**Background**

Small diagnostic and research laboratories buy magnetic-bead kits from dealers and want to run them without pipetting. They need a benchtop magnetic-rod nucleic acid extractor: rods inside disposable tip combs carry the beads from well to well. We are a small instrument maker selling through dealers, who also do the repairs.

**Goals**

- Treat 32 samples in one run, with 20 to 1000 µl in a well.
- Follow the kits' layout: two plates, with six neighbouring wells in a row for each sample, lysis in the first and elution in the sixth.
- Bring lysis and elution wells to 70 °C within ten minutes.
- Mix at up to 8 strokes a second.
- Keep a 50 ml spill away from drives and electrics. Filter the air drawn out of the chamber.
- Disinfect the chamber with ultraviolet light, none of which may escape.
- Stop lamp, heaters and motion when the door opens. Nothing may sink onto a hand if power fails.
- Let dealers change fuse, filter and lamp tube with the housing on.
- Work by gloved touch, with a USB socket.

**Constraints**

- At most 350 mm wide, 430 mm deep with the door shut, 450 mm high, and 16 kg.
- The open door bears a hand resting on its edge, 10 N.
- 230 V, 50/60 Hz, 350 W, through an IEC 60320 C14 inlet; IEC 61010-1.
- Plates: ANSI/SLAS footprint 127.76 x 85.48 mm, 44 mm high, V-bottom wells 8.2 mm square at 9 mm pitch.
- Combs: eight tips at 9 mm under a strip 11.7 mm wide and 1.7 mm thick. Tips are 5.3 mm outside and 4.1 mm inside, and reach 41.3 mm below the strip.
- 200 machines a year, at about €2,500 each for parts and assembly.
- Two fitters build them in small batches. There is no money for moulds or press tools.

# The design

**Where the plates go and what moves**

Sixteen samples fit on a plate: eight rows, each holding two sets of six wells. So I need four combs, two over each plate and 54 mm apart, and they must step through six columns. That is 5 x 9 = 45 mm of working travel. I give the axis 60 mm between buffers.

The plates stand side by side at 131 mm pitch. One behind the other would make a narrower machine, but with the mechanism still behind them the depth grows by 89 mm, from 385 to 474 mm, and the limit is 430.

Either the plates step or the head does. A sliding deck would drag the leads of eight heaters and eight thermistors, 32 cores, and would need a sliding seal to serve as the chamber's floor. The head needs only 14 moving cores, for two motors and two sensors. So the deck is fixed and the head moves, on two 12 mm profile rails 140 mm apart on an upright 8 mm aluminium frame. Even if all of the head's estimated 3.1 kg hung at the comb line, 154 mm ahead of the frame, the tilt would load each rail with only 30 N x 154 / 140 = 33 N, besides its share of the weight.

A toothed belt moves the head 40 mm per motor turn. In quarter steps that is 0.05 mm, and a 5.3 mm tip has 1.45 mm on each side in an 8.2 mm well, and 1.05 mm in its V bottom at working depth. The 0.4 N m motor gives 0.4 / 0.0064 = 63 N at standstill. I count on 33 N running; accelerating 3.1 kg at 1 m/s² takes 3 N plus friction. A ball screw would add cost and no useful accuracy.

**A lift that rides on a lift**

The combs must stir without magnets, then rise with the magnets inside them. A 3.5 mm rod has only 0.3 mm on each side in a 4.1 mm tip. If both lifts ran from the carriage, every rise with beads would need two open-loop motors in step, and if the rod motor stalled, the rising tips would run into the magnets. So the rod lift rides on the comb lift, and a rise is one motor's work. Comb holder and rod holder each sit on two dowels in reamed holes, 40 mm apart, so the fitters need not line them up by hand.

The comb lift works over 67.5 mm. At the top the tips stand at 103 mm above the bench. A plate carried in over the 48.5 mm locating posts reaches 92.5 mm, which leaves 10.5 mm.

Mixing at 8 Hz with a 6 mm stroke peaks at about 150 mm/s and 7.6 m/s². A screw of 4 mm lead would have to turn at 2,250 rpm, too fast for a small stepper. A 12 mm ball screw of 10 mm lead turns at 900 rpm. The lift's 1.6 kg with wet combs and the rotating parts, worth about 3.3 kg, take 37 N; the balance spring adds 19 N at the bottom. I count on 110 N from the 0.5 N m motor. The screw stands 48 mm beside the rail, so that force loads the two guide blocks, 60 mm apart, sideways with 88 N each, which is little for their size.

Such a screw runs backwards: 15 N of lift makes 15 x 10 / 2π = 24 mN m, and I can't rely on the motor to hold that without current. A brake would do it, but a tension spring is much cheaper. It has 52 turns of 1.5 mm wire and pulls with 34 N at the bottom and 20 N at the top. A spring with 16 N at the top would have only 1 N in hand there; wet combs can use that up, and the lift could then sink onto a hand in a power cut.

The rods move slowly, so a motor with its own 8 mm lead screw, 4 mm lead, is enough. Their magnets are 2.5 x 30 mm. A millilitre round a tip stands about 26 mm deep, and the upper pole of the lowered magnet sits about 8 mm above that level, so beads gather at the lower pole. Drawn out, the magnets hang some 20 mm above the liquid.

**Heat, spills and light**

Eight aluminium strips carry cups for the V bottoms of the first and sixth columns of each set. Eight millilitres and an 11 g strip need about 2.2 kJ for 50 K, or 90 s at 25 W before losses. An aluminium deck would drain that heat into the base. The deck is phenolic laminate, a closed tray with strips and posts sealed into it. Its 3 mm rim holds about 90 ml. Heaters, leads and cooling air run underneath.

The head reaches into the chamber through a slot in the back liner: a 34 mm neck moving 60 mm in a 100 mm opening. An exhaust fan draws chamber air through a HEPA cassette, so air enters by that slot and does not leave by it. The lamp lies under the roof, and the raised rod holder passes 5 mm below the lamp's end holders with both lifts on their upper buffers.

A door hinged at the top would cover the screen when open. Mine folds down on two 0.35 N m torque inserts, against 0.56 N m from its weight. The sill's round nose lies on the hinge line, 0.5 mm behind the door. The pane is polycarbonate, which absorbs the lamp's ultraviolet. The door switch carries the lamp's current, feeds the heater relay and gates the step pulses, so no software can override it.

**Two hundred a year without moulds**

The housing is folded sheet: a steel shell from one blank, aluminium inner walls that carry bezel and liners, and no screws on the front, sides or top. Most parts that guide or locate something are milled from 6061 plate or bar, mostly profiled in one set-up and faced off in a second, so inside corners have cutter radii. Small flat parts are laser-cut. The exhaust duct, hollow and bent, is printed in PA12, because a mould would not pay and a folded duct would have many seams to seal. All three axes use motors with the same face, without encoders, and home on slotted sensors.

The fitters dress the base with the deck, then stand the complete frame on it. Carriage, comb lift and rod lift follow, then supply and door. The chamber is built aside and lowered over the mechanism; bezel, shell and rear panel close it. Flat cables to the head roll in loops of 18 mm radius. The leads to the rear panel are long enough for it to lie behind the machine.

**Against the brief**

- 32 samples, six wells each, two standard plates, four combs: met in layout; the fit is to be tested. The tight places are at the lower buffer, 0.8 mm below working depth: 0.3 mm between comb holder and plate rim, and about 0.2 mm between tip and well flank. Plates from several makers must be tried. The comb's side play takes 0.15 of the 0.3 mm round each rod; the rest of that chain must be worked out.
- 20 to 1000 µl: the magnet suits the upper end; recovery at 20 µl is to be tested.
- 70 °C in ten minutes: to be tested, since the well's plastic wall slows the heat.
- Mixing at 8 strokes a second: to be tested. The force is enough for 6 mm strokes, which also use the lift's full 150 mm/s; longer strokes run slower.
- 50 ml spill: to be tested. The tray holds 90 ml, but its sealed joints and splashes past the rim must be tried. A plate with a full millilitre in all 96 wells would overflow it.
- Filtered exhaust: provided; its flow and the seal are to be tested.
- Ultraviolet: the dose in the chamber and any leak are to be measured.
- Door interlock: to be tested. All three functions hang on one micro switch, and a welded contact would leave them live: a second one must be added, or single-fault safety shown.
- Nothing sinks: to be tested. At the top the balance spring pulls with 20 N, and the comb lift weighs 16 N with wet combs, so 4 N are in hand without counting on friction. The rod lift has no spring, but its 4 N turn the screw with at most 4 x 4 / 2π = 2.5 mN m. A stepper of this size resists with about 10 mN m even without current; ours must be tried with the power cut.
- Fuse: met, it is in the inlet. Filter and tube: to be tried through the door. For the filter the head must stand to the right, its upper screw needs a short key, and the 174 mm cassette must be tilted to pass the lintel.
- Gloved touch and USB: a 10.1 inch screen and a side socket are fitted; gloves are to be tested.
- Size: met, 305 x 385 x 390 mm over handle and inlet, against 350 x 430 x 450 mm. The open door needs about 170 mm of bench in front, and its handle then clears the bench by only 0.5 mm. Just 0.05 mm missing at the leaf's heel drops it by 0.6 mm, so taller feet or a shallower handle must be drawn.
- 16 kg: estimated at 14 kg, to be weighed.
- 10 N on the open door: to be tested. With its weight that is 2.3 N m. If the hand leans on a corner, one leaf's heel may press on the sill with up to 330 N. That is only about 50 MPa in the sill's ear, but the torque insert's shaft carries as much; its maker must confirm that side load, or a separate pin must take it.
- 350 W: the 24 V loads take 11.9 A, or 286 W; the input is to be measured.
- C14 inlet: met. IEC 61010-1: to be tested; the inlet's earth has a stud to itself.
- No moulds or press tools: met.
- 200 a year by two fitters: not shown; the hours per machine must be timed on a first batch.
- €2,500: not costed; parts and those hours must be priced. The balance spring, belt, open-loop motors and folded housing serve it.

Two more points stay open. No key stops a plate from being loaded the wrong way round, which swaps lysis and elution; a post must key it, if the buyer's plates share a notched corner. And a damaged rod means a new bar of eight, because the rods are bonded; the dealers must be asked about that.

design.py (build123d, millimetres) builds the pieces and their assembly, and ends with product, the parts list, where each made piece names the folder of its shop programs. Its other words: bodies: what moves as one, the first standing still; joins: how the copies of a body hold; joints: a tree, each at 0 in the pose drawn; after: joints that move first; holds_by: the pair that keeps a setting, or hand, or load; stops: copies that meet at the end of a range; couples: gears, screws, belts and cables; followers: pushed along until they touch; springs: their two ends; cables: drawn only; order: each copy with the way it comes from, and how far; show: about six seconds of the product at work; carries: the load of its use; yearly: how many are made in a year; spec: the ratings, loads, sizes and flows of such a product; drives: what moves each axis; tools: tool points with their payload; unit: two parts of one bought reducer or screw. Part 1 of 4:

FILE: design.py
"""Benchtop magnetic-rod nucleic acid extractor for 32 samples: fixed deck, a head that indexes in X, and a rod lift that rides on the comb lift."""

import math
from functools import cache

from build123d import *


UP, DOWN, FRONT, BACK, LEFT, RIGHT = (Vector(v) for v in ((0, 0, 1), (0, 0, -1), (0, -1, 0), (0, 1, 0), (-1, 0, 0), (1, 0, 0)))
SIDES = (-1, 1)
STANDING = (Align.CENTER, Align.CENTER, Align.MIN)
HANGING = (Align.CENTER, Align.CENTER, Align.MAX)

# ---- Housing
WIDTH, DEPTH, TOP, CORNER = 305, 355, 390, 15
SKIN = 1  # shell, rear panel, liners and small flat pieces
FOOT_D, FOOT_H, FOOT_FLOOR = 30, 20, 6.5
FEET = [(s * x, y) for s in SIDES for x, y in ((108, 36), (120, 335))]
BOTTOM = FOOT_H - SKIN
SHELL_LIP, SHELL_LIP_FROM = 15, 20
VENT_Y, VENT_Z, VENT_RINGS, VENT_SLOT, VENT_SPAN = 250, 272, (10, 20, 30, 40, 50), 4, 40
USB_Y, USB_Z, USB_SLOT, USB_EARS = 96.5, 270.5, (14, 6.5), 30
BASE_T, BASE_HALF, BASE_Y = 4, 150, (22.5, 353)
BASE_TOP = FOOT_H + BASE_T
WALL_T, WALL_X, WALL_TOP, WALL_FLANGE = 1.5, 146.5, 358, 18  # inner side walls
WALL_OUT, WALL_HOLES_X = WALL_X + WALL_T, 138
WALL_FEET, WALL_FRONT = ((36, 53), (182, 334)), 24
PANEL_Y, PANEL_HALF, PANEL_TOP = 353.5, 151.2, 388.7  # rear panel
INLET_X, INLET_Z, INLET_CUT, INLET_EARS = 112, 105, (28, 48), 67  # IEC 60320 C14
REAR_FAN_X, REAR_FAN_Z = 92, 185
LINER_Y, LINER_FLANGE, LINER_SLOT_HALF, LINER_SLOT_TOP = 173, 15, 50, 240
ROOF_Z, APRON_Y, LINTEL_Z, LINTEL_Y = 258, 50, 208, 7
LAMP_Y, LAMP_Z, LAMP_LENGTH, LAMP_D = 122, 246, 212, 16  # T5 tube with G5 caps
LAMP_LEAD_X, LIGHT_Y, LIGHT_LEAD_X, LEAD_HOLE, BALLAST_Y, BALLAST_EARS = 120, 68, 107, 6, 152, 104
FILTER, FILTER_XZ, FILTER_FLANGE, FILTER_EARS = (32, 150, 16), (-121, 151), (42, 174, 2), 162  # HEPA cassette in the back liner, changed through the door
DUCT_X, DUCT_BOTTOM, DUCT_WALL, DUCT_THROAT, FAN_MOUTH = (-141, -101), 62, 1, 68, 88
GUARD_Y, GUARD_HALF, GUARD_TOP, GUARD_FOOT = LINER_Y + SKIN + 0.5, 55, 66, (76, 15)

# ---- Bezel and screen; s runs up the bezel's face from its lower edge
LEAN, BEZEL_Z, BEZEL_LIP, BEZEL_T = 9, 211.6, 2, 10
BEZEL_HEIGHT = (TOP - BEZEL_Z) / math.cos(math.radians(LEAN))
BEZEL_AT = Pos(0, 0, BEZEL_Z) * Rot(90 - LEAN, 0, 0)
SCREEN_S, SCREEN = 88, (225, 145)
LCD, GASKET_T, GASKET_FITTED = (236, 154), 1.5, 1  # 10.1 inch module on foam that is squeezed by a third
CLAMPS = [(sx * (LCD[0] / 2 + 7), SCREEN_S + sy * 50) for sx in SIDES for sy in SIDES]
COMPUTER, COMPUTER_HOLES, COMPUTER_GAP = (100, 72), (92, 64), 5
SCREEN_SOCKET, LCD_SOCKET_Y = (20, 6, 4), -66  # the screen's lead plugs in at the computer's lower edge and on the module's back

# ---- Door
DOOR_HALF, DOOR_Z, DOOR_T = 150.6, (19.5, 210.2), 3
WINDOW, WINDOW_Z, WINDOW_R, PANE_LAP, PANE_T = (265, 126), 113, 10, 5.5, 3
HANDLE_LENGTH, HANDLE_H, HANDLE_T, HANDLE_REACH, HANDLE_R, HANDLE_EDGE, HANDLE_Z = 227, 18, 6, 24.5, 10, 2, 192.5
STRIKE_HALF, STRIKE_Z, STRIKE_T = 145, (184, 203.5), 1.5
CATCH_T, CATCH_TAB, PAD = 4.5, (182, 204), (12, 1)  # a rubber pad holds each magnet off the strike bar, so that the two pull with about 14 N
CATCH_Y = DOOR_T + STRIKE_T + PAD[1]
HINGE_Y, HINGE_Z, HINGE_PLAY, HINGE_BODY, HINGE_SHAFT = 8.5, 33.5, 0.5, (6, 20), (4, 11)  # two torque inserts of 0.35 N m; the open door weighs 0.56 N m
LEAF_X, LEAF_W, LEAF_R, LEAF_TOP, LEAF_STUD_ZS = 144.5, 12, 4, 178, (58, 114, 170)
LEAF_T = HINGE_Y + LEAF_R - DOOR_T
LEAF_STUD, DOOR_STUD, SHELL_STUD, STUD_COLLAR = (3, 16), (4, 20), (4, 10), 0.7  # ISO 13918 PT
SILL_R, SILL_FOOT, SILL_EAR_Y = HINGE_Y - DOOR_T - HINGE_PLAY, (23.5, 35.5), 15.5
SILL_HALF, SILL_NOSE_HALF, SILL_TOP = LEAF_X + LEAF_W / 2, LEAF_X - LEAF_W / 2 - HINGE_PLAY, HINGE_Z + SILL_R
SWITCH, SWITCH_HOLES, PLUNGER_X, SWITCH_TRAVEL = (27.8, 15.9, 10.3), (22.2, 10.3), -9.1, (-1.7, 0.5)  # V-type micro switch; the shut door presses it 0.5 past its click
SWITCH_X, SWITCH_Y, SWITCH_LEAD_Y = 80, DOOR_T + STRIKE_T + 1.1, 42.5
SWITCH_PLATE, SWITCH_PLATE_Y, SWITCH_SLOT_Y, SWITCH_SETTING = (32, 4), (4.5, 35), 29, 2.4
SWITCH_Z = LINTEL_Z - SWITCH_PLATE[1]

# ---- Deck and consumables; ANSI/SLAS microplate footprint and well pitch
PLATE, PLATE_H, PITCH, WELL = (127.76, 85.48), 44, 9, 8.2
BAY_PITCH, BAY_Y = 131, 113.5
BAYS = [s * BAY_PITCH / 2 for s in SIDES]
ROWS = [(k - 3.5) * PITCH for k in range(8)]
COLUMNS = [(k - 5.5) * PITCH for k in range(12)]
DECK_T, DECK_RIM, DECK_HALF, DECK_WINGS = 6, 3, 146, (54, 177)  # a closed tray that holds 90 ml
DECK_FRONT, DECK_TONGUE, DECK_BACK, DECK_REAR_HALF, DECK_R = 36, (-102, 127), 231, 127, 3.5
DECK_TOP = BASE_TOP + DECK_T
RIM_TOP = DECK_TOP + DECK_RIM
DECK_FAN_Y, DUCT_DEPTH, OUTLET_Y, OUTLET_W = 203, 4, 67, 8
AIR_WAYS = [(bay + x, wide, lead_way) for bay in BAYS for x, wide, lead_way in ((COLUMNS[0], 14, 7), (0, 26, 14), (COLUMNS[-1], 14, 7))]  # under the strips
POST_W, POST_DEPTH, POST_TOP, POST_RIB, POST_FACE, POST_R = 14, 12.5, 48.5, (2.7, 5), 43, 2
POST_CORNER, POST_LEAD_IN, POST_SPIGOT = 1.5, (2, 30), 1  # takes the sharpest ANSI/SLAS 1 corner; height and angle of the lead-in
POST_XS, POST_Y = (-BAY_PITCH, 0, BAY_PITCH), BAY_Y + 0.25  # pressed against the front posts, a plate is centred in its heating cups
STRIP, STRIP_FOOT, STRIP_Z, CUP_Z = (8.4, 76, 7.5), (7, 74), 28.4, 32.4
PLATE_Z, SKIRT_H = CUP_Z - 2, 2.5  # the wells sit in the cups, with the skirt clear of the deck
STRIP_XS = [bay + COLUMNS[k] for bay in BAYS for k in (0, 5, 6, 11)]
HEATER, PROBE = (7, 70, 1), (2, 3)
SPRING_XS, SPRING_Y, LEAF_SPRING_T, LEAF_SPRING_W = [bay + s * 30 for bay in BAYS for s in SIDES], 169.5, 0.4, 10
HAIRPIN, TAIL_ANGLE = (4.5, 30), 20  # width and height of the plate spring's bow, and the lean of its tail

HEAD_X, X_HALF = -13.5, 30
OVERRUN, HOME_GAP = 0.8, 2.5  # the lifts work this far from their lower and their upper buffers; the lower ones keep the tips off the well floors and the magnets off the tips
COMB_TRAVEL, ROD_TRAVEL = (-OVERRUN, 70), (-43.5, 16.5)  # from buffer to buffer
HEAD = Pos(HEAD_X, 0, 0)  # pieces of the head are laid out from its middle
ROD_XS = [bay + s * 3 * PITCH for bay in BAYS for s in SIDES]

# ---- Miniature profile rails: rail width, height, hole pitch, counterbore depth; block width, length, height, hole pattern
MGN12 = dict(rail=12, high=8, pitch=25, sunk=4.5, wide=27, long=45.4, top=13, holes=(20, 20), deep=3.5)
MGN9 = dict(rail=9, high=6.5, pitch=20, sunk=3.5, wide=20, long=39.9, top=10, holes=(16, 15), deep=3)
SEAT, PLATE_T, MOTOR_PLATE_T = 1, 8, 6
NEMA_SIDE, NEMA_HOLES, NEMA_PILOT, NEMA_SHAFT = 42.3, 31, 22, 5  # NEMA 17 face
PILOT_SEAT = NEMA_PILOT + 0.06
BUFFER_D, BUFFER_FLOOR = 8, 3

# ---- Frame and column index
FRAME_Y, FRAME_HALF, FRAME_TOP = 268, 118, 290
FRAME_BACK = FRAME_Y + PLATE_T
GUSSET_X, GUSSET_BACK, GUSSET_TOP = 110, 318, 134
X_RAIL_ZS, X_RAIL_LENGTH = (95, 235), 150
BELT_Y, BELT_Z, BELT_W, BELT_T, PULLEY_R = 262.5, 145, 6, 0.63, 6.11  # GT2, 20 teeth
X_MOTOR_X, IDLER_X, X_MOTOR_LENGTH = 42, -108, 40
NOTCH_X, NOTCH_TOP = (24, 92), 42
FRAME_SLOT = (7, 4.2)  # in the base, for the frame's second dowel
CARRIAGE_BACK = FRAME_Y + SEAT - MGN12["top"]
CARRIAGE_Y, CARRIAGE_X, CARRIAGE_Z = CARRIAGE_BACK - PLATE_T, (-44, 74), (60, 290)
BELT_GRIP_X, BELT_BLOCK_END, BELT_BLOCK_H, BELT_RELIEF, BELT_PLATE_T = (-66, -47), -24, 10, 1, 2
BELT_LAND = BELT_Z + PULLEY_R

# ---- Comb lift
COMB_RAIL_Z, COMB_RAIL_LENGTH, COMB_BLOCK_ZS = 185, 200, (122, 182)
SLIDE_BACK = CARRIAGE_Y + SEAT - MGN12["top"]
SLIDE_Y, SLIDE_HALF, SLIDE_TOP = SLIDE_BACK - PLATE_T, 24, 224
SCREW_X, SCREW_Y, SCREW_D, SCREW_LEAD, COMB_MOTOR_LENGTH = 48, 227, 12, 10, 48
BEARING = (8, 22, 7)  # 608
HOUSING, HOUSING_LIP, HOUSING_ZS, HOUSING_HS, CAP_T = (46, 37.5), 2, (66, 230), (10, 15.7), 2  # at the foot and at the top
SLEEVE_D, SLEEVE_BORE, SLEEVE_H, LOCK_NUT, COUPLING, COUPLING_Z = 11.5, 8.1, 5, (14, 6.5), (19, 25), 259
NUT_Z, NUT_BODY, NUT_FLANGE, NUT_PCD, BRACKET_H = 100, (24, 30), (40, 30, 10), 32, 20
NUT_SEAT = NUT_BODY[0] + 0.4  # the nut finds the screw's line before its flange is tightened
BRACKET_ARM = 5
SPRING_ZS, ANCHOR_REACH, SPRING_D, SPRING_WIRE, SPRING_FREE = (95, 366), 24, 18.4, 1.5, 112  # 52 turns; 20 N at the top, 34 N at the bottom: the lift weighs 15 N, and 16 N with wet combs
SPRING_X = -SLIDE_HALF - ANCHOR_REACH
ANCHOR_D = 4
HOOK_END = (ANCHOR_D + SPRING_WIRE) / 2
SPRING_ENDS = [(HEAD_X + SPRING_X, CARRIAGE_BACK - ANCHOR_REACH, z + s * HOOK_END) for s, z in zip(SIDES, SPRING_ZS)]
SPRING_FITTED = SPRING_ZS[1] - SPRING_ZS[0] + 2 * HOOK_END
MAST_T, MAST_X, MAST_POLE, MAST_Z, MAST_SHOULDER = 3, (-61, -2), 24, (262, 374), 320
MAST_ARM, MAST_SHELF = ((294, 316), 48), ((-26, -2), 22)  # where each flange lies along its edge, and its height
SHOULDER_W, SLIDE_DOWEL_X = 3, 20  # each slide has a shoulder for its guide blocks' ground side, and two dowels far apart for its holder

# ---- Rod lift
ROD_RAIL_Z, ROD_RAIL_LENGTH, ROD_BLOCK_Z = 154.5, 115, 168
ROD_SLIDE_BACK = SLIDE_Y + SEAT - MGN9["top"]
ROD_SLIDE_Y, ROD_SLIDE_HALF, ROD_SLIDE_TOP, ROD_SLIDE_FOOT = ROD_SLIDE_BACK - PLATE_T, 13, 190, 9
LEAD_Y, LEAD_D, LEAD_LEAD, LEAD_LENGTH, ROD_MOTOR_LENGTH = 198, 8, 4, 140, 34
LEAD_NUT_FLANGE, LEAD_NUT_BODY, LEAD_NUT_PCD = (22, 3.5), 10.2, 16

# ---- Holders, rods and combs
COMB_HOLDER_Z, COMB_HOLDER_T, COMB_HOLDER_Y, CHANNEL_W, TIE = 75.5, 8.5, (73, 166), 17, (4, 2.5)
COMB_HOLDER_TOP = COMB_HOLDER_Z + COMB_HOLDER_T
T_SLOT, T_SLOT_Z, T_NECK, T_SLOT_END, DETENT_Y = (12, 2), 76.8, 6.6, 152, 152
FLARE, FLARE_LENGTH = (-1, 1.5), 7  # the slots' mouths open downward and upward
COMB_W, COMB_T, COMB_TAB_Y, TIP_D, TIP_BORE, TIP_Z = 11.7, 1.7, 49, 5.3, 4.1, 35.5
ROD_HOLDER_Z, ROD_HOLDER_T, ROD_HOLDER_Y, BAR = 135.5, 10, (76, 166), (8, 71, 6)
ROD_HOLDER_TOP = ROD_HOLDER_Z + ROD_HOLDER_T
ROD_D, ROD_LENGTH, ROD_CHAMFER, ROD_MAGNET, MAGNET_PROUD = 3.5, 54, 0.3, (2.5, 30), 1.5  # the upper pole stays 7 above a millilitre, so all beads gather at the tip
ROD_SEAT, ROD_BORE, ROD_BORE_DEPTH = ROD_D + 0.03, ROD_MAGNET[0] + 0.05, ROD_MAGNET[1] - MAGNET_PROUD

# ---- Sensors, boards and supply
FLAG_FOOT, FLAG_BLADE, FLAG_REACH, FLAG_HOLES = 24, 7.5, 4, (-6, -18)
SENSOR, SENSOR_SLOT, SENSOR_HOLES = (13.4, 5, 11), (6, 6.5), 8
BOARD_T, BOARD_GAP, BOARD_INSET, BOARD_SPAN, BOARD_R, BOARD_HOLE = 1.6, 8, 4, 150, 2, 3.2
CONTROLLER, CONTROLLER_XZ = (170, 90), (0, 231)
HEATER_BOARD, HEATER_BOARD_XZ = (118, 100), (-43, 126)
CONTROLLER_PLUGS = {"supply": (64, 195), "index motor": (42, 194), "index sensor": (-55, 194), "link": (-22, 194), "left fan": (-40, 194), "right fan": (10, 194),
                    "rod motor": (-66, 268), "rod sensor": (-52, 268), "comb sensor": (-39, 268), "comb motor": (-25, 268), "display": (14, 268), "door": (30, 268),
                    "light": (44, 268), "lamp": (58, 268), "exhaust fan": (-78, 240), "rear fan": (78, 222)}
HEATER_PLUGS = {"supply": (-2, 163), "link": (-50, 168), **{f"strip {k + 1}": (-92 + 14 * k, 90) for k in range(8)}}
SUPPLY, SUPPLY_X, SUPPLY_Y, SUPPLY_HOLES = (215, 30, 115), -20.5, 321, [(s * 75, 17.5) for s in SIDES]
INLET_EARTH, CASE_EARTH, FRONT_EARTH, SHELL_EARTH, PANEL_EARTH_Z, DOOR_EARTH_Z = (92, 296), (103, 341), (-108, 46), (110, 335), 34, 44
LUG_T, LUG_TAIL, LUG_BARREL, TOOTHED_WASHER = 0.8, 15, 5, (8, 4.3, 0.5)
FLAT_CABLE, CLIP_JAW, CLIP_WALL, CLIP_TAB, CLIP_W = (4.5, 1.1), 18, 1.5, 13.5, 10  # width and thickness of a flat cable of four cores; a clip grips up to four such cables
CLIP_T, LOOP_Y = 2 * CLIP_WALL + FLAT_CABLE[1], 205.5
P_CLIP_BORE, P_CLIP_TAB, P_CLIP_XS, ROOF_CLIP_Y = 7, 14, (132, 120), 165  # on the roof liner and on the frame; they hold the roof's leads clear of the head
P_CLIP_Z = P_CLIP_BORE / 2 + CLIP_WALL
ROOF_LANES = {"display": (0.2, 0), "door": (-2.5, 0), "light": (0, 2.6), "lamp": (0, -2.5)}  # where each lead lies in the clips' bore


def facing(point, way, across=None):
    """The place whose z axis points along way."""
    return Location(Plane(point, x_dir=across, z_dir=way))


def square(side, other=None):
    return [(a * side / 2, b * (other or side) / 2) for a in SIDES for b in SIDES]


def board_holes(size):
    """At the corners, and halfway along a board that is longer than BOARD_SPAN."""
    return square(size[0] - 2 * BOARD_INSET, size[1] - 2 * BOARD_INSET) + [(0, s * (size[1] / 2 - BOARD_INSET)) for s in SIDES if size[0] > BOARD_SPAN]


def along(length, pitch):
    """A rail's holes, from its middle."""
    count = math.ceil(length / pitch)
    return [(k - (count - 1) / 2) * pitch for k in range(count)]


# ================================================================ Where the pieces stand
SHELL_AT = Pos(0, 0, BOTTOM)
BASE_AT = Pos(0, BASE_Y[0], FOOT_H)
WALL_AT = {s: Pos(s * WALL_X, 0, BASE_TOP) for s in SIDES}
PANEL_AT = Pos(0, PANEL_Y, FOOT_H)
LINER_AT = Pos(0, LINER_Y, DECK_TOP)
ROOF_AT = Pos(0, APRON_Y, ROOF_Z)
DOOR_AT = Pos(0, 0, DOOR_Z[0])
HANDLE_AT = Pos(0, 0, HANDLE_Z)
STRIKE_AT = Pos(0, DOOR_T, HANDLE_Z)
SWITCH_AT = Pos(SWITCH_X, SWITCH_Y, SWITCH_Z)
GROMMETS_AT = [Pos(SWITCH_X, SWITCH_LEAD_Y, LINTEL_Z), Pos(LIGHT_LEAD_X, LIGHT_Y, ROOF_Z)]
SILL_AT = Pos(0, HINGE_Y, BASE_TOP)
LEAVES_AT = [Pos(s * LEAF_X, HINGE_Y, HINGE_Z) for s in SIDES]
HINGES_AT = [facing((s * SILL_NOSE_HALF, HINGE_Y, HINGE_Z), RIGHT * s) for s in SIDES]
PADS_AT = [facing((s * WALL_HOLES_X, DOOR_T + STRIKE_T, HANDLE_Z), FRONT) for s in SIDES]
FILTER_AT = facing((FILTER_XZ[0], LINER_Y, FILTER_XZ[1]), FRONT, RIGHT)
DUCT_AT = Pos(FILTER_XZ[0], LINER_Y + SKIN, DUCT_BOTTOM)
GUARD_AT = Pos(0, GUARD_Y, RIM_TOP)
SCREEN_AT = BEZEL_AT * Pos(0, SCREEN_S, 0)
CLAMPS_AT = [BEZEL_AT * facing((x, s, -BEZEL_T), DOWN, LEFT if x > 0 else RIGHT) for x, s in CLAMPS]
COMPUTER_AT = SCREEN_AT * facing((0, 0, -BEZEL_T - COMPUTER_GAP), DOWN, RIGHT)
DECK_AT = Pos(0, BAY_Y, BASE_TOP)
POSTS_AT = [Pos(x, POST_Y + s * POST_FACE, DECK_TOP - POST_SPIGOT) * Rot(0, 0, 90 + 90 * s) for s in SIDES for x in POST_XS]
STRIPS_AT = [Pos(x, BAY_Y, STRIP_Z) for x in STRIP_XS]
FRAME_AT = Pos(0, FRAME_Y, BASE_TOP)
GUSSETS_AT = [Pos(s * GUSSET_X, FRAME_BACK, BASE_TOP) for s in SIDES]
X_MOTOR_AT = facing((X_MOTOR_X, FRAME_BACK, BELT_Z), FRONT, UP)
CONTROLLER_AT = facing((CONTROLLER_XZ[0], FRAME_BACK + BOARD_GAP, CONTROLLER_XZ[1]), BACK, LEFT)
HEATER_BOARD_AT = facing((HEATER_BOARD_XZ[0], FRAME_BACK + BOARD_GAP, HEATER_BOARD_XZ[1]), BACK, LEFT)
DECK_FANS_AT = [Pos(x, DECK_FAN_Y, RIM_TOP) for x in BAYS]
EXHAUST_FAN_AT = facing((-WALL_X, VENT_Y, VENT_Z), RIGHT, BACK)
REAR_FAN_AT = facing((REAR_FAN_X, PANEL_Y, REAR_FAN_Z), FRONT, RIGHT)
FRAME_CLIP_AT = facing((0, FRAME_Y + PLATE_T / 2 + CLIP_TAB, FRAME_TOP), UP, LEFT)
P_CLIPS_AT = [Pos(P_CLIP_XS[0], ROOF_CLIP_Y, ROOF_Z + SKIN), Pos(P_CLIP_XS[1], FRAME_Y + PLATE_T / 2, FRAME_TOP)]
SHELL_STUD_AT, DOOR_STUD_AT = facing((*SHELL_EARTH, TOP - SKIN), DOWN, FRONT), facing((-LEAF_X, DOOR_T, DOOR_EARTH_Z), BACK, DOWN)
# Each earth point: its bare land, and the angles of its lugs. The inlet's lead has a stud to itself
EARTHS = {"inlet": (facing((*INLET_EARTH, BASE_TOP), UP, LEFT), (0,)), "case": (facing((*CASE_EARTH, BASE_TOP), UP, RIGHT), (0, 90)), "front": (facing((*FRONT_EARTH, BASE_TOP), UP, FRONT), (0,)),
          "panel": (facing((INLET_X, PANEL_Y, PANEL_EARTH_Z), FRONT, LEFT), (0,)), "shell": (SHELL_STUD_AT * Pos(0, 0, STUD_COLLAR), (0,)), "door": (DOOR_STUD_AT * Pos(0, 0, LEAF_T), (0,))}
LUGS_AT = {(name, k): land * Pos(0, 0, TOOTHED_WASHER[2] + k * LUG_T) * Rot(0, 0, angle) for name, (land, angles) in EARTHS.items() for k, angle in enumerate(angles)}
FANS = {50: (40, 10, 3.4), 60: (50, 15, 4.4), 92: (82.5, 25, 4.4)}  # size: hole square, thickness, hole

# On the head
CARRIAGE_AT = Pos(0, CARRIAGE_Y, CARRIAGE_Z[0])
BELT_BLOCK_AT = Pos(CARRIAGE_X[0], CARRIAGE_BACK, BELT_LAND)
BELT_PLATE_AT = Pos(sum(BELT_GRIP_X) / 2, CARRIAGE_BACK, BELT_LAND + BELT_T)
HOUSINGS_AT = [Pos(SCREW_X, SCREW_Y, z) for z in HOUSING_ZS]
BEARING_ZS = (HOUSING_ZS[0] + HOUSING_LIP + 0.5, HOUSING_ZS[1] + HOUSING_LIP, HOUSING_ZS[1] + HOUSING_LIP + BEARING[2])
SLEEVE_Z = BEARING_ZS[2] + BEARING[2]
CAPS_AT = [Pos(SCREW_X, SCREW_Y, z) for z in (HOUSING_ZS[0] + HOUSING_HS[0], SLEEVE_Z)]
COMB_MOTOR_PLATE_AT = Pos(SCREW_X, SCREW_Y, CARRIAGE_Z[1])
COMB_MOTOR_AT = facing((SCREW_X, SCREW_Y, CARRIAGE_Z[1] + MOTOR_PLATE_T), DOWN, LEFT)
BRACKET_AT = Pos(SCREW_X, SCREW_Y, NUT_Z)
SLIDE_AT = Pos(0, SLIDE_Y, COMB_HOLDER_TOP)
COMB_HOLDER_AT = Pos(0, BAY_Y, COMB_HOLDER_Z)
ROD_MOTOR_PLATE_AT = Pos(0, LEAD_Y, SLIDE_TOP)
ROD_MOTOR_AT = facing((0, LEAD_Y, SLIDE_TOP + MOTOR_PLATE_T), DOWN, LEFT)
ROD_SLIDE_AT = Pos(0, ROD_SLIDE_Y, ROD_HOLDER_TOP)
ROD_HOLDER_AT = Pos(0, BAY_Y, ROD_HOLDER_Z)
BARS_AT = [Pos(x, BAY_Y, ROD_HOLDER_Z) for x in ROD_XS]
RODS_AT = [at * Pos(0, y, 0) for at in BARS_AT for y in ROWS]
MAST_AT = Pos(SPRING_X, CARRIAGE_BACK, MAST_Z[0])
SLIDE_CLIP_AT = facing((-SLIDE_HALF, LOOP_Y, SLIDE_TOP + MOTOR_PLATE_T / 2), LEFT, UP)
MAST_CLIPS_AT = [facing((MAST_X[0] - MAST_T, LOOP_Y, sum(MAST_ARM[0]) / 2), RIGHT, DOWN), facing((sum(MAST_SHELF[0]) / 2, FRAME_CLIP_AT.position.Y, MAST_SHOULDER + 2 * MAST_T), UP, LEFT)]

# A flag's x points at its sensor, its y to the back; a sensor's x points away from its flag
X_FLAG_X, COMB_FLAG_Z = -20, 190
X_FLAG_AT = facing((X_FLAG_X, CARRIAGE_Y + PLATE_T / 2, CARRIAGE_Z[0]), DOWN, LEFT)
COMB_FLAG_AT = facing((-SLIDE_HALF, SLIDE_Y + PLATE_T / 2, COMB_FLAG_Z), LEFT, UP)
ROD_FLAG_AT = facing((-ROD_SLIDE_HALF, ROD_SLIDE_Y + PLATE_T / 2, ROD_SLIDE_TOP), LEFT, UP)
BEAM = FLAG_BLADE - HOME_GAP
X_SENSOR_AT = facing((X_FLAG_X - X_HALF - BEAM, FRAME_Y, CARRIAGE_Z[0] - SKIN / 2), FRONT, LEFT)
COMB_SENSOR_AT = facing((-SLIDE_HALF - SKIN / 2, CARRIAGE_Y, COMB_FLAG_Z + COMB_TRAVEL[1] + BEAM), FRONT, UP)
ROD_SENSOR_AT = facing((-ROD_SLIDE_HALF - SKIN / 2, SLIDE_Y, ROD_SLIDE_TOP + ROD_TRAVEL[1] + BEAM), FRONT, UP)

# Each buffer stands beside its rail, where the guide block ends its travel
REACH_12, REACH_9 = (MGN12["long"] + BUFFER_D) / 2, (MGN9["long"] + BUFFER_D) / 2
X_BUFFERS_AT = [facing((s * (X_HALF + REACH_12), FRAME_Y, X_RAIL_ZS[0] + 10.5), FRONT) for s in SIDES]
COMB_BUFFERS_AT = [facing((10.5, CARRIAGE_Y, z + end + s * REACH_12), FRONT) for s, z, end in zip(SIDES, COMB_BLOCK_ZS, COMB_TRAVEL)]
ROD_BUFFERS_AT = [facing((9, SLIDE_Y, ROD_BLOCK_Z + end + s * REACH_9), FRONT) for s, end in zip(SIDES, ROD_TRAVEL)]
ANCHORS_AT = [facing((-SLIDE_HALF, CARRIAGE_BACK - ANCHOR_REACH, SPRING_ZS[0]), LEFT), facing((SPRING_X, CARRIAGE_BACK, SPRING_ZS[1]), FRONT)]


# ================================================================ Fasteners, hidden unless said otherwise
STANDARDS = {"Cap screw": "ISO4762", "Button screw": "ISO7380", "Countersunk screw": "ISO10642", "Nut": "ISO4032", "Nyloc nut": "ISO10511", "Washer": "ISO7089",
             "Clinch nut": "CLINCH", "Stud": "STUD", "Insert": "INSERT", "Dowel": "ISO2338"}
COUPLING_SEATS = [facing((2.5 * s, 6 * s, z), RIGHT * s) for s, z in ((-1, 4.5), (1, COUPLING[1] - 4.5))]
THREADS = {2.5: (0.45, 2.05, 2.9), 3: (0.5, 2.5, 3.4), 4: (0.7, 3.3, 4.5), 5: (0.8, 4.2, 5.5)}  # pitch, tap drill, clearance hole
WASHERS = {3: (7, 3.2, 0.5), 4: (9, 4.3, 0.8), 5: (10, 5.3, 1)}  # outside, bore, thickness
HEAD_BODIES = ("carriage", "comb motor", "comb slide", "rod slide")
PATTERNS = []


class Pattern:
    """Like fasteners that make one joint. Each place is the middle of the bearing face, with z toward the driver."""

    def __init__(self, kind, d, length, places, body="frame"):
        self.kind, self.d, self.length, self.places, self.body = kind, d, length, list(places), body
        self.size = f"{d:g}x{length:g}" if kind == "Dowel" else f"M{d:g}x{length:g}" if length else f"M{d:g}"
        self.piece = f"{kind} {self.size}"
        before = sum(len(p.places) for p in PATTERNS if p.piece == self.piece)
        self.names = [f"{self.piece}-{before + k + 1}" for k in range(len(self.places))]
        PATTERNS.append(self)

    def behind(self, kind, grip):
        """The nuts on these screws, grip behind their heads."""
        return Pattern(kind, self.d, 0, [at * Pos(0, 0, -grip) * Rot(180, 0, 0) for at in self.places], self.body)

    def inserts(self, grip):
        return Pattern("Insert", self.d, 6, [at * Pos(0, 0, -grip) for at in self.places], self.body)

    def washers(self):
        return Pattern("Washer", self.d, 0, [at * Pos(0, 0, -WASHERS[self.d][2]) for at in self.places], self.body)


def row(way, points):
    return [facing(p, way) for p in points]


def on(places, spots, height):
    return [at * Pos(a, b, height) for at in places for a, b in spots]


def under(places, spots, depth):
    return [at * Pos(a, b, -depth) * Rot(180, 0, 0) for at in places for a, b in spots]


# Base
FOOT_SCREWS = Pattern("Cap screw", 3, 10, row(DOWN, [(x, y, FOOT_H - FOOT_FLOOR) for x, y in FEET]))
FRAME_SCREWS = Pattern("Button screw", 4, 12, row(DOWN, [(x, FRAME_Y + PLATE_T / 2, FOOT_H) for x in (-GUSSET_X, 0, GUSSET_X)]))
FRAME_DOWELS = Pattern("Dowel", 4, 10, row(UP, [(s * 99, FRAME_Y + PLATE_T / 2, FOOT_H) for s in SIDES]))
GUSSET_FOOT_SCREWS = Pattern("Button screw", 4, 12, row(DOWN, [(s * GUSSET_X, y, FOOT_H) for s in SIDES for y in (292, 308)]))
GUSSET_SCREWS = Pattern("Cap screw", 4, 16, row(FRONT, [(s * GUSSET_X, FRAME_Y, z) for s in SIDES for z in (55, 116)]))
BASE_STUDS = Pattern("Stud", 4, 15, [EARTHS[name][0] * Pos(0, 0, -BASE_T) for name in ("inlet", "case", "front")])
PANEL_STUD = Pattern("Stud", 4, 15, [EARTHS["panel"][0] * Pos(0, 0, -SKIN)])
EARTH_NUTS = {name: Pattern("Nyloc nut", 4, 0, on([land], [(0, 0)], TOOTHED_WASHER[2] + len(angles) * LUG_T + WASHERS[4][2]), "door" if name == "door" else "frame") for name, (land, angles) in EARTHS.items()}
EARTH_WASHERS = {name: nut.washers() for name, nut in EARTH_NUTS.items()}
SUPPLY_SCREWS = Pattern("Button screw", 4, 8, row(DOWN, [(SUPPLY_X + x, SUPPLY_Y + y, FOOT_H) for x, y in SUPPLY_HOLES]))
# Deck
DECK_SCREWS = Pattern("Cap screw", 3, 12, row(UP, [(s * 100, 222, RIM_TOP) for s in SIDES]))
DECK_DOWELS = Pattern("Dowel", 3, 10, row(UP, [(s * 100, 183, FOOT_H) for s in SIDES]))
POST_SCREWS = Pattern("Cap screw", 4, 20, on(POSTS_AT, [(0, -7)], 11))  # through the deck into the base; their sockets show
SPRING_SCREWS = Pattern("Button screw", 3, 6, row(UP, [(x, SPRING_Y, DECK_TOP + LEAF_SPRING_T) for x in SPRING_XS]))
DECK_FAN_SCREWS = Pattern("Cap screw", 3, 16, on(DECK_FANS_AT, square(FANS[50][0]), FANS[50][1]))
GUARD_SCREWS = Pattern("Button screw", 3, 8, row(UP, [(s * 31, GUARD_Y + 9, RIM_TOP + SKIN) for s in SIDES]))
# Column index
X_RAIL_SCREWS = Pattern("Cap screw", 3, 10, row(FRONT, [(x, FRAME_Y + SEAT - MGN12["high"] + MGN12["sunk"], z) for z in X_RAIL_ZS for x in along(X_RAIL_LENGTH, MGN12["pitch"])]))
X_MOTOR_SCREWS = Pattern("Cap screw", 3, 12, on([X_MOTOR_AT], square(NEMA_HOLES), PLATE_T))
IDLER_WASHER = Pattern("Washer", 5, 0, row(FRONT, [(IDLER_X, FRAME_Y, BELT_Z)]))
IDLER_SCREW = Pattern("Cap screw", 5, 16, row(FRONT, [(IDLER_X, BELT_Y - 4.5, BELT_Z)]))
X_BLOCK_SCREWS = Pattern("Cap screw", 3, 8, row(FRONT, [(a, CARRIAGE_BACK - 5, z + b) for z in X_RAIL_ZS for a, b in square(*MGN12["holes"])]), "carriage")
BELT_BLOCK_SCREWS = Pattern("Cap screw", 3, 14, row(FRONT, [(x, CARRIAGE_Y, BELT_LAND - BELT_BLOCK_H / 2) for x in (-38, -29)]), "carriage")
BELT_PLATE_SCREWS = Pattern("Cap screw", 3, 10, on([BELT_PLATE_AT], [(s * 5, -2) for s in SIDES], BELT_PLATE_T), "carriage")
# Comb lift
COMB_RAIL_SCREWS = Pattern("Cap screw", 3, 10, row(FRONT, [(0, CARRIAGE_Y + SEAT - MGN12["high"] + MGN12["sunk"], COMB_RAIL_Z + z) for z in along(COMB_RAIL_LENGTH, MGN12["pitch"])]), "carriage")
HOUSING_SCREWS = Pattern("Cap screw", 4, 45, row(FRONT, [(SCREW_X + s * 17, CARRIAGE_Y - HOUSING[1], z + h / 2) for z, h in zip(HOUSING_ZS, HOUSING_HS) for s in SIDES]), "carriage")
HOUSING_DOWELS = Pattern("Dowel", 3, 10, row(BACK, [(SCREW_X + s * 8, CARRIAGE_Y - 4, z + h / 2) for z, h in zip(HOUSING_ZS, HOUSING_HS) for s in SIDES]), "carriage")
CAP_SCREWS = [Pattern("Cap screw", 3, 8, on([at], square(22, 23), CAP_T), "carriage") for at in CAPS_AT]
COUPLING_SCREWS = Pattern("Cap screw", 2.5, 8, [Pos(SCREW_X, SCREW_Y, COUPLING_Z) * at for at in COUPLING_SEATS], "comb motor")
COMB_MOTOR_SCREWS = Pattern("Cap screw", 3, 10, on([COMB_MOTOR_AT], square(NEMA_HOLES), MOTOR_PLATE_T), "carriage")
COMB_PLATE_SCREWS = Pattern("Cap screw", 4, 14, on([COMB_MOTOR_PLATE_AT], [(s * 17, CARRIAGE_Y + PLATE_T / 2 - SCREW_Y) for s in SIDES], MOTOR_PLATE_T), "carriage")
COMB_PLATE_DOWELS = Pattern("Dowel", 3, 10, on([COMB_MOTOR_PLATE_AT], [(s * 8, CARRIAGE_Y + PLATE_T / 2 - SCREW_Y) for s in SIDES], -5), "carriage")
COMB_BLOCK_SCREWS = Pattern("Cap screw", 3, 8, row(FRONT, [(a, SLIDE_BACK - 5, z + b) for z in COMB_BLOCK_ZS for a, b in square(*MGN12["holes"])]), "comb slide")
NUT_SCREWS = Pattern("Cap screw", 4, 20, under([BRACKET_AT], square(NUT_PCD / math.sqrt(2)), NUT_FLANGE[2]), "comb slide")
BRACKET_SCREWS = Pattern("Button screw", 4, 12, row(FRONT, [(19, SLIDE_Y - BRACKET_ARM, NUT_Z + z) for z in (5, 15)]), "comb slide")
MAST_SCREWS = Pattern("Button screw", 4, 8, row(BACK, [(x, CARRIAGE_BACK + MAST_T, 282) for x in (-37, -12)]), "carriage")
COMB_HOLDER_SCREWS = Pattern("Cap screw", 4, 16, row(DOWN, [(s * 12, SLIDE_Y + PLATE_T / 2, COMB_HOLDER_Z) for s in SIDES]), "comb slide")
COMB_HOLDER_DOWELS = Pattern("Dowel", 3, 10, row(UP, [(s * SLIDE_DOWEL_X, SLIDE_Y + PLATE_T / 2, COMB_HOLDER_TOP - 5) for s in SIDES]), "comb slide")
# Rod lift
ROD_RAIL_SCREWS = Pattern("Cap screw", 3, 8, row(FRONT, [(0, SLIDE_Y + SEAT - MGN9["high"] + MGN9["sunk"], ROD_RAIL_Z + z) for z in along(ROD_RAIL_LENGTH, MGN9["pitch"])]), "comb slide")
ROD_MOTOR_SCREWS = Pattern("Cap screw", 3, 10, on([ROD_MOTOR_AT], square(NEMA_HOLES), MOTOR_PLATE_T), "comb slide")
ROD_PLATE_SCREWS = Pattern("Cap screw", 4, 14, row(UP, [(x, SLIDE_Y + PLATE_T / 2, SLIDE_TOP + MOTOR_PLATE_T) for x in (-2, 18)]), "comb slide")
ROD_PLATE_DOWELS = Pattern("Dowel", 3, 10, row(UP, [(x, SLIDE_Y + PLATE_T / 2, SLIDE_TOP - 5) for x in (4.5, 11.5)]), "comb slide")
ROD_BLOCK_SCREWS = Pattern("Cap screw", 3, 10, row(FRONT, [(b, ROD_SLIDE_BACK - 7.5, ROD_BLOCK_Z + a) for a, b in square(*MGN9["holes"])]), "rod slide")
ROD_HOLDER_SCREWS = Pattern("Cap screw", 4, 12, row(DOWN, [(s * 7.5, ROD_SLIDE_Y + PLATE_T / 2, ROD_HOLDER_Z + 4.5) for s in SIDES]), "rod slide")
ROD_HOLDER_DOWELS = Pattern("Dowel", 3, 10, row(UP, [(s * SLIDE_DOWEL_X, ROD_SLIDE_Y + PLATE_T / 2, ROD_HOLDER_TOP - 5) for s in SIDES]), "rod slide")
LEAD_NUT_SCREWS = Pattern("Cap screw", 3, 10, row(UP, [(s * LEAD_NUT_PCD / 2, LEAD_Y, ROD_HOLDER_TOP + LEAD_NUT_FLANGE[1]) for s in SIDES]), "rod slide")
BAR_SCREWS = Pattern("Countersunk screw", 3, 10, on(BARS_AT, [(0, s * 2 * PITCH) for s in SIDES], ROD_HOLDER_T), "rod slide")
# Sensors, flags, buffers and clips of the three axes
X_SENSOR_SCREWS, COMB_SENSOR_SCREWS, ROD_SENSOR_SCREWS = (Pattern("Cap screw", 3, 8, on([at], [(6, s * SENSOR_HOLES / 2) for s in SIDES], 2.5), body)
                                                          for at, body in ((X_SENSOR_AT, "frame"), (COMB_SENSOR_AT, "carriage"), (ROD_SENSOR_AT, "comb slide")))
X_FLAG_SCREWS, COMB_FLAG_SCREWS, ROD_FLAG_SCREWS = (Pattern("Button screw", 3, 6, on([at], [(x, 0) for x in FLAG_HOLES], SKIN), body)
                                                    for at, body in ((X_FLAG_AT, "carriage"), (COMB_FLAG_AT, "comb slide"), (ROD_FLAG_AT, "rod slide")))
X_BUFFER_SCREWS, COMB_BUFFER_SCREWS, ROD_BUFFER_SCREWS = (Pattern("Cap screw", 3, 8, on(places, [(0, 0)], BUFFER_FLOOR), body)
                                                          for places, body in ((X_BUFFERS_AT, "frame"), (COMB_BUFFERS_AT, "carriage"), (ROD_BUFFERS_AT, "comb slide")))
FRAME_CLIP_SCREW, MAST_CLIP_SCREWS, SLIDE_CLIP_SCREW = (Pattern("Button screw", 3, 10, on(places, [(0, CLIP_TAB)], CLIP_T), body)
                                                        for places, body in (([FRAME_CLIP_AT], "frame"), (MAST_CLIPS_AT, "carriage"), ([SLIDE_CLIP_AT], "comb slide")))
MAST_NUTS = MAST_CLIP_SCREWS.behind("Clinch nut", CLIP_T + MAST_T)
# Boards
CONTROLLER_SCREWS, HEATER_BOARD_SCREWS = (Pattern("Cap screw", 3, 16, on([at], board_holes(size), BOARD_T))
                                          for at, size in ((CONTROLLER_AT, CONTROLLER), (HEATER_BOARD_AT, HEATER_BOARD)))
# Chamber
WALL_SCREWS = Pattern("Countersunk screw", 3, 8, row(DOWN, [(s * WALL_HOLES_X, y, FOOT_H) for s in SIDES for y in (sum(WALL_FEET[0]) / 2, 200, 316)]))
WALL_NUTS = WALL_SCREWS.behind("Clinch nut", BASE_T + WALL_T)
LINER_SCREWS = Pattern("Button screw", 3, 6, [facing((s * WALL_OUT, LINER_Y + 9, z), RIGHT * s) for s in SIDES for z in (60, 230)])
LINER_NUTS = LINER_SCREWS.behind("Clinch nut", WALL_T + SKIN)
ROOF_SCREWS = Pattern("Button screw", 3, 6, [facing((s * WALL_OUT, y, ROOF_Z - 8), RIGHT * s) for s in SIDES for y in (70, 155)])
ROOF_NUTS = ROOF_SCREWS.behind("Clinch nut", WALL_T + SKIN)
LAMP_SCREWS = Pattern("Button screw", 3, 6, row(UP, [(s * (LAMP_LENGTH / 2 + 6), LAMP_Y + b * 6, ROOF_Z + SKIN) for s in SIDES for b in SIDES]))
BALLAST_SCREWS = Pattern("Button screw", 3, 6, row(UP, [(s * BALLAST_EARS / 2, BALLAST_Y, ROOF_Z + SKIN + 2) for s in SIDES]))
BALLAST_NUTS = BALLAST_SCREWS.behind("Clinch nut", 2 + SKIN)
SWITCH_SCREWS = Pattern("Cap screw", 3, 14, under([SWITCH_AT], [(s * SWITCH_HOLES[0] / 2, (SWITCH[1] - s * SWITCH_HOLES[1]) / 2) for s in SIDES], SWITCH[2] + WASHERS[3][2]))
SWITCH_PLATE_SCREWS = Pattern("Button screw", 3, 8, row(DOWN, [(SWITCH_X + s * 9, SWITCH_SLOT_Y, SWITCH_Z - WASHERS[3][2]) for s in SIDES]))
SWITCH_WASHERS, SWITCH_PLATE_WASHERS = SWITCH_SCREWS.washers(), SWITCH_PLATE_SCREWS.washers()
SWITCH_NUTS = SWITCH_PLATE_SCREWS.behind("Clinch nut", WASHERS[3][2] + SWITCH_PLATE[1] + SKIN)
EXHAUST_SCREWS = Pattern("Button screw", 4, 35, under([EXHAUST_FAN_AT], square(FANS[92][0]), WALL_T))
FILTER_SCREWS = Pattern("Button screw", 3, 8, on([FILTER_AT], [(0, s * FILTER_EARS / 2) for s in SIDES], FILTER_FLANGE[2]))
EXHAUST_INSERTS, FILTER_INSERTS = EXHAUST_SCREWS.inserts(WALL_T + FANS[92][1]), FILTER_SCREWS.inserts(FILTER_FLANGE[2] + SKIN)
USB_SCREWS = Pattern("Button screw", 3, 6, row(LEFT, [(-WALL_OUT, USB_Y + s * USB_EARS / 2, USB_Z) for s in SIDES]))
CATCH_SCREWS = Pattern("Countersunk screw", 3, 10, row(FRONT, [(s * WALL_HOLES_X, CATCH_Y + 0.2, HANDLE_Z) for s in SIDES]))
CATCH_NUTS = CATCH_SCREWS.behind("Clinch nut", CATCH_T - 0.2 + WALL_T)
# Bezel
BEZEL_SCREWS = Pattern("Button screw", 3, 8, [facing((BEZEL_AT * Pos(s * WALL_OUT, up, -6.8)).position, RIGHT * s) for s in SIDES for up in (25, 130)])
CLAMP_SCREWS = Pattern("Button screw", 3, 6, on(CLAMPS_AT, [(0, 0)], SKIN))
COMPUTER_SCREWS = Pattern("Button screw", 3, 6, on([COMPUTER_AT], square(*COMPUTER_HOLES), BOARD_T))
# Door
HANDLE_SCREWS = Pattern("Button screw", 3, 10, row(BACK, [(s * (HANDLE_LENGTH - HANDLE_T) / 2, DOOR_T + STRIKE_T, HANDLE_Z) for s in SIDES]), "door")
STUDS_AT = row(BACK, [(s * LEAF_X, DOOR_T, z) for s in SIDES for z in LEAF_STUD_ZS])
LEAF_NUTS = Pattern("Nut", 3, 0, on(STUDS_AT, [(0, 0)], LEAF_T), "door")
SILL_SCREWS = Pattern("Countersunk screw", 4, 20, row(UP, [(s * x, sum(SILL_FOOT) / 2, SILL_TOP) for s in SIDES for x in (80, 132)]))
# Rear panel and shell
PANEL_SCREWS = Pattern("Button screw", 3, 6, row(BACK, [(s * WALL_HOLES_X, PANEL_Y + SKIN, z) for s in SIDES for z in (55, 195, 335)]))
PANEL_NUTS = PANEL_SCREWS.behind("Clinch nut", SKIN + WALL_T)
INLET_SCREWS = Pattern("Button screw", 3, 10, row(BACK, [(INLET_X, PANEL_Y + SKIN + 3, INLET_Z + s * INLET_EARS / 2) for s in SIDES]))
INLET_NUTS = INLET_SCREWS.behind("Nut", 3 + SKIN)
REAR_FAN_SCREWS = Pattern("Button screw", 4, 20, under([REAR_FAN_AT], square(FANS[60][0]), SKIN))
REAR_FAN_NUTS = REAR_FAN_SCREWS.behind("Nut", SKIN + FANS[60][1])
SHELL_SCREWS = Pattern("Button screw", 3, 5, row(DOWN, [(s * 143.5, y, BOTTOM) for s in SIDES for y in (58, 174, 342)]))
# Clips of the roof's leads
ROOF_CLIP_SCREW, CORNER_CLIP_SCREW = (Pattern("Button screw", 3, 8, on([at], [(-P_CLIP_TAB, 0)], 2 * CLIP_WALL)) for at in P_CLIPS_AT)
ROOF_CLIP_NUT = ROOF_CLIP_SCREW.behind("Clinch nut", 2 * CLIP_WALL + SKIN)


# ================================================================ Features that several pieces share
def span(x0, x1, y0, y1, radius=0, mode=Mode.ADD):
    """A rectangle between two pairs of limits."""
    with Locations(((x0 + x1) / 2, (y0 + y1) / 2)):
        if radius:
            RectangleRounded(abs(x1 - x0), abs(y1 - y0), radius, mode=mode)
        else:
            Rectangle(abs(x1 - x0), abs(y1 - y0), mode=mode)


def block(x0, x1, y0, y1, z0, z1, mode=Mode.ADD):
    with Locations(((x0 + x1) / 2, (y0 + y1) / 2, (z0 + z1) / 2)):
        Box(abs(x1 - x0), abs(y1 - y0), abs(z1 - z0), mode=mode)


def barrel(d, z0, z1, mode=Mode.ADD):
    with Locations((0, 0, min(z0, z1))):
        Cylinder(d / 2, abs(z1 - z0), align=STANDING, mode=mode)


def level(z, at):
    """The layout's x and y at height z, for the piece that stands at "at"."""
    return Plane(at.inverse() * Plane.XY.offset(z).location)


def upright(y, at):
    """The layout's x and z at depth y; its normal points to the front."""
    return Plane(at.inverse() * Plane.XZ.offset(-y).location)


def profile(x, at):
    """The layout's y and z at x."""
    return Plane(at.inverse() * Plane.YZ.offset(x).location)


def holes(at, places, d, z0, z1, point=False):
    """Holes along the places' z axes; with point, they end in a drill's point at z1."""
    with Locations(*[at.inverse() * place for place in places]):
        barrel(d, z0, z1, Mode.SUBTRACT)
        if point:
            with Locations(Pos(0, 0, z1) * Rot(180 * (z1 < z0), 0, 0)):
                Cone(d / 2, 0, d / 2 / math.tan(math.radians(59)), align=STANDING, mode=Mode.SUBTRACT)


def clearance(at, *patterns):
    for p in patterns:
        holes(at, p.places, THREADS[p.d][2], 0, -p.length)


def counterbored(at, *patterns):
    for p in patterns:
        clearance(at, p)
        holes(at, p.places, 2 * p.d, 0, 12)

def countersunk(at, *patterns):
    for p in patterns:
        clearance(at, p)
        with Locations(*[at.inverse() * place for place in p.places]):
            Cone(p.d / 2, 1.12 * p.d + 0.04, 0.62 * p.d + 0.04, align=HANGING, mode=Mode.SUBTRACT)


def tapped_through(at, *patterns):
    for p in patterns:
        holes(at, p.places, p.d, 0, -p.length - 5)


def tapped_blind(at, *patterns):
    for p in patterns:
        pitch, core, _ = THREADS[p.d]
        holes(at, p.places, p.d, 0, -p.length - 1.6 * pitch)
        holes(at, p.places, core, 0, -p.length - 3.2 * pitch, point=True)


def dowel_holes(at, pattern, fit, blind=0):
    """Reamed 0.03 under (fit -1: pressed in) or 0.02 over (fit 1: slipped on); blind: 1 or -1, the end of the dowel at which they stop."""
    z0, z1 = (pattern.length, -1) if blind < 0 else (0, pattern.length + 1) if blind else (-6, pattern.length + 6)
    holes(at, pattern.places, pattern.d + (0.02 if fit > 0 else -0.03), z0, z1, point=bool(blind))


def clinch_holes(at, *patterns):
    for p in patterns:
        holes(at, p.places, 4.2, 0, -2)


def lead_in(at, d, way=UP, size=0.5):
    with Locations(facing(at, way)):
        Cone(d / 2, d / 2 + size, size, align=HANGING, mode=Mode.SUBTRACT)


def flange(at, start, end, out, up, t, height):
    """A right-angled flange, with an inside radius of t, on the edge from start to end of a sheet's inner face."""
    start, end = Vector(start), Vector(end)
    with BuildSketch(Plane(at.inverse() * facing(start, out.cross(up), out))) as section:
        with Locations((0, t)):
            Circle(2 * t)
            Circle(t, mode=Mode.SUBTRACT)
        span(0, 2 * t, -t, t, mode=Mode.INTERSECT)
        span(t, 2 * t, t, height - t)
    extrude(section.sketch, amount=(end - start).length, dir=(end - start).normalized())


def grille(y, z, rings):
    """A centre hole and rings of six arc slots."""
    with Locations((y, z)):
        Circle(VENT_SLOT / 2)
    for r in rings:
        arc = VENT_SPAN - math.degrees(VENT_SLOT / r)
        for k in range(6):
            SlotArc(Edge.make_circle(r, Plane((y, z, 0)), 60 * k - arc / 2, 60 * k + arc / 2), VENT_SLOT)


def corners_at(sketch, *points):
    return [v for v in sketch.vertices() if any(math.dist((v.X, v.Y), p) < 0.01 for p in points)]


def slope_y(z, depth):
    """Where a plane that lies depth behind the bezel's face passes height z."""
    return (z - BEZEL_Z) * math.tan(math.radians(LEAN)) + depth / math.cos(math.radians(LEAN))


# ================================================================ Housing
def make_shell():
    at, half = SHELL_AT, WIDTH / 2
    with BuildPart() as part:
        with BuildSketch(upright(0, at)):
            for inset, mode in ((0, Mode.ADD), (SKIN, Mode.SUBTRACT)):
                with BuildSketch(mode=mode) as outline:
                    span(inset - half, half - inset, BOTTOM + inset, TOP - inset)
                    fillet(outline.vertices().group_by(Axis.Y)[-1], CORNER - inset)
                    fillet(outline.vertices().group_by(Axis.Y)[0], 2 * SKIN - inset)
            span(SHELL_LIP - half, half - SHELL_LIP, BOTTOM, BOTTOM + SKIN, mode=Mode.SUBTRACT)
        extrude(amount=-DEPTH)
        # Beside the door the sides run straight down; a relief parts them from the lips
        with BuildSketch(upright(0, at)):
            span(-half, half, BOTTOM, BOTTOM + 3 * SKIN)
        extrude(amount=-SHELL_LIP_FROM, mode=Mode.SUBTRACT)
        with BuildSketch(upright(0, at)):
            for s in SIDES:
                span(s * half, s * (half - SKIN), BOTTOM, BOTTOM + 3 * SKIN)
        extrude(amount=1.2 * SKIN - SHELL_LIP_FROM)
        # The front edge falls back behind the bezel's lip
        step, behind = BEZEL_Z - 0.6, BEZEL_LIP + 0.3
        with BuildSketch(profile(0, at)):
            Polygon((0, step), (slope_y(step, behind), step), (slope_y(TOP, behind), TOP), (0, TOP), align=None)
        extrude(amount=half, both=True, mode=Mode.SUBTRACT)
        with BuildSketch(profile(-half, at)):
            grille(VENT_Y, VENT_Z, VENT_RINGS)
            with Locations((USB_Y, USB_Z)):
                RectangleRounded(*USB_SLOT, 0.5)
        extrude(amount=SKIN, mode=Mode.SUBTRACT)
        clearance(at, SHELL_SCREWS)
    return part.part


def make_base():
    at = BASE_AT
    with BuildPart() as part:
        with BuildSketch(level(FOOT_H, at)):
            span(-BASE_HALF, BASE_HALF, *BASE_Y, 2)
            for x, wide, _ in AIR_WAYS:  # the strips' cooling air leaves under the closed deck
                with Locations((x, OUTLET_Y)):
                    SlotOverall(wide, OUTLET_W, mode=Mode.SUBTRACT)
            with Locations(tuple(FRAME_DOWELS.places[1].position)[:2]):
                SlotOverall(*FRAME_SLOT, mode=Mode.SUBTRACT)
        extrude(amount=BASE_T)
        clearance(at, FRAME_SCREWS, GUSSET_FOOT_SCREWS, SUPPLY_SCREWS)
        countersunk(at, WALL_SCREWS)
        tapped_through(at, FOOT_SCREWS, DECK_SCREWS, POST_SCREWS, SHELL_SCREWS, SILL_SCREWS)
        dowel_holes(at, FRAME_DOWELS, 1)
        dowel_holes(at, DECK_DOWELS, -1)
        holes(at, BASE_STUDS.places, BASE_STUDS.d + 0.01, 0, BASE_T)
    return part.part


def side_wall(s):
    """Carries liners, bezel, door catch and rear panel, so that no screw shows on the shell."""
    at, x, inward = WALL_AT[s], s * WALL_X, LEFT * s
    front, back, low = CATCH_Y + CATCH_T + 2 * WALL_T, PANEL_Y - 2 * WALL_T, BASE_TOP + 2 * WALL_T
    step, behind = BEZEL_Z + 4, BEZEL_LIP + 0.3
    with BuildPart() as part:
        with BuildSketch(profile(x, at)):
            Polygon((front, low), (back, low), (back, WALL_TOP), (slope_y(WALL_TOP, behind), WALL_TOP), (slope_y(step, behind), step), (front, step), align=None)
            span(0, WALL_FEET[0][0], BASE_TOP, SILL_TOP + HINGE_PLAY, mode=Mode.SUBTRACT)  # the sill runs under it
            span(0, WALL_FRONT, BASE_TOP, LEAF_TOP + 2, mode=Mode.SUBTRACT)  # room for the hinge leaf
            span(200, 328, 55, 205, 10, Mode.SUBTRACT)
            span(55, 185, 290, 340, 10, Mode.SUBTRACT)
            if s > 0:
                span(200, 328, 225, 340, 10, Mode.SUBTRACT)
            else:
                with Locations((VENT_Y, VENT_Z)):
                    Circle(FAN_MOUTH / 2, mode=Mode.SUBTRACT)
                with Locations((USB_Y, USB_Z)):
                    RectangleRounded(17, 9, 1, mode=Mode.SUBTRACT)
        extrude(amount=s * WALL_T)
        for y0, y1 in WALL_FEET:
            flange(at, (x, y0, low), (x, y1, low), DOWN, inward, WALL_T, WALL_FLANGE)
        flange(at, (x, back, 42), (x, back, 348), BACK, inward, WALL_T, WALL_FLANGE)
        flange(at, (x, front, CATCH_TAB[0]), (x, front, CATCH_TAB[1]), FRONT, inward, WALL_T, WALL_FLANGE)
        clinch_holes(at, WALL_NUTS, PANEL_NUTS, CATCH_NUTS)
        clearance(at, LINER_SCREWS, ROOF_SCREWS, BEZEL_SCREWS, EXHAUST_SCREWS, USB_SCREWS)
    return part.part


def make_left_wall():
    return side_wall(-1)


def make_right_wall():
    return side_wall(1)


def make_rear_panel():
    at, lip, edge = PANEL_AT, 126, PANEL_TOP - 2 * SKIN
    with BuildPart() as part:
        with BuildSketch(upright(PANEL_Y, at)) as sheet:
            span(-PANEL_HALF, PANEL_HALF, FOOT_H + 0.3, PANEL_TOP)
            fillet(sheet.vertices().group_by(Axis.Y)[-1], CORNER - SKIN)
            fillet(sheet.vertices().group_by(Axis.Y)[0], 2)
            span(-lip, lip, edge, PANEL_TOP, mode=Mode.SUBTRACT)
            for s in SIDES:  # bend reliefs
                span(s * lip, s * (lip + 1.5), edge - SKIN, PANEL_TOP, mode=Mode.SUBTRACT)
            with Locations((INLET_X, INLET_Z)):
                RectangleRounded(*INLET_CUT, 1, mode=Mode.SUBTRACT)
        extrude(amount=-SKIN)
        with BuildSketch(upright(PANEL_Y, at)):
            grille(REAR_FAN_X, REAR_FAN_Z, (10, 18, 26))
            with Locations((-20, 90)), GridLocations(10, 0, 17, 1):
                SlotOverall(60, 3, rotation=90)
        extrude(amount=-SKIN, mode=Mode.SUBTRACT)
        flange(at, (-lip, PANEL_Y, edge), (lip, PANEL_Y, edge), UP, FRONT, SKIN, 12)
        clearance(at, PANEL_SCREWS, INLET_SCREWS, REAR_FAN_SCREWS)
        holes(at, PANEL_STUD.places, PANEL_STUD.d, 0, SKIN)
    return part.part


def make_back_liner():
    at, half, low = LINER_AT, WALL_X - 2 * SKIN, RIM_TOP + 0.5
    with BuildPart() as part:
        with BuildSketch(upright(LINER_Y, at)):
            span(-half, half, low, ROOF_Z)
            span(-LINER_SLOT_HALF, LINER_SLOT_HALF, 0, LINER_SLOT_TOP, 6, Mode.SUBTRACT)
            with Locations(FILTER_XZ):
                RectangleRounded(FILTER[0] + 1, FILTER[1] + 1, 1, mode=Mode.SUBTRACT)
        extrude(amount=-SKIN)
        for s in SIDES:
            flange(at, (s * half, LINER_Y + SKIN, 40), (s * half, LINER_Y + SKIN, 250), RIGHT * s, BACK, SKIN, LINER_FLANGE)
        clinch_holes(at, LINER_NUTS)
        clearance(at, FILTER_SCREWS)
    return part.part
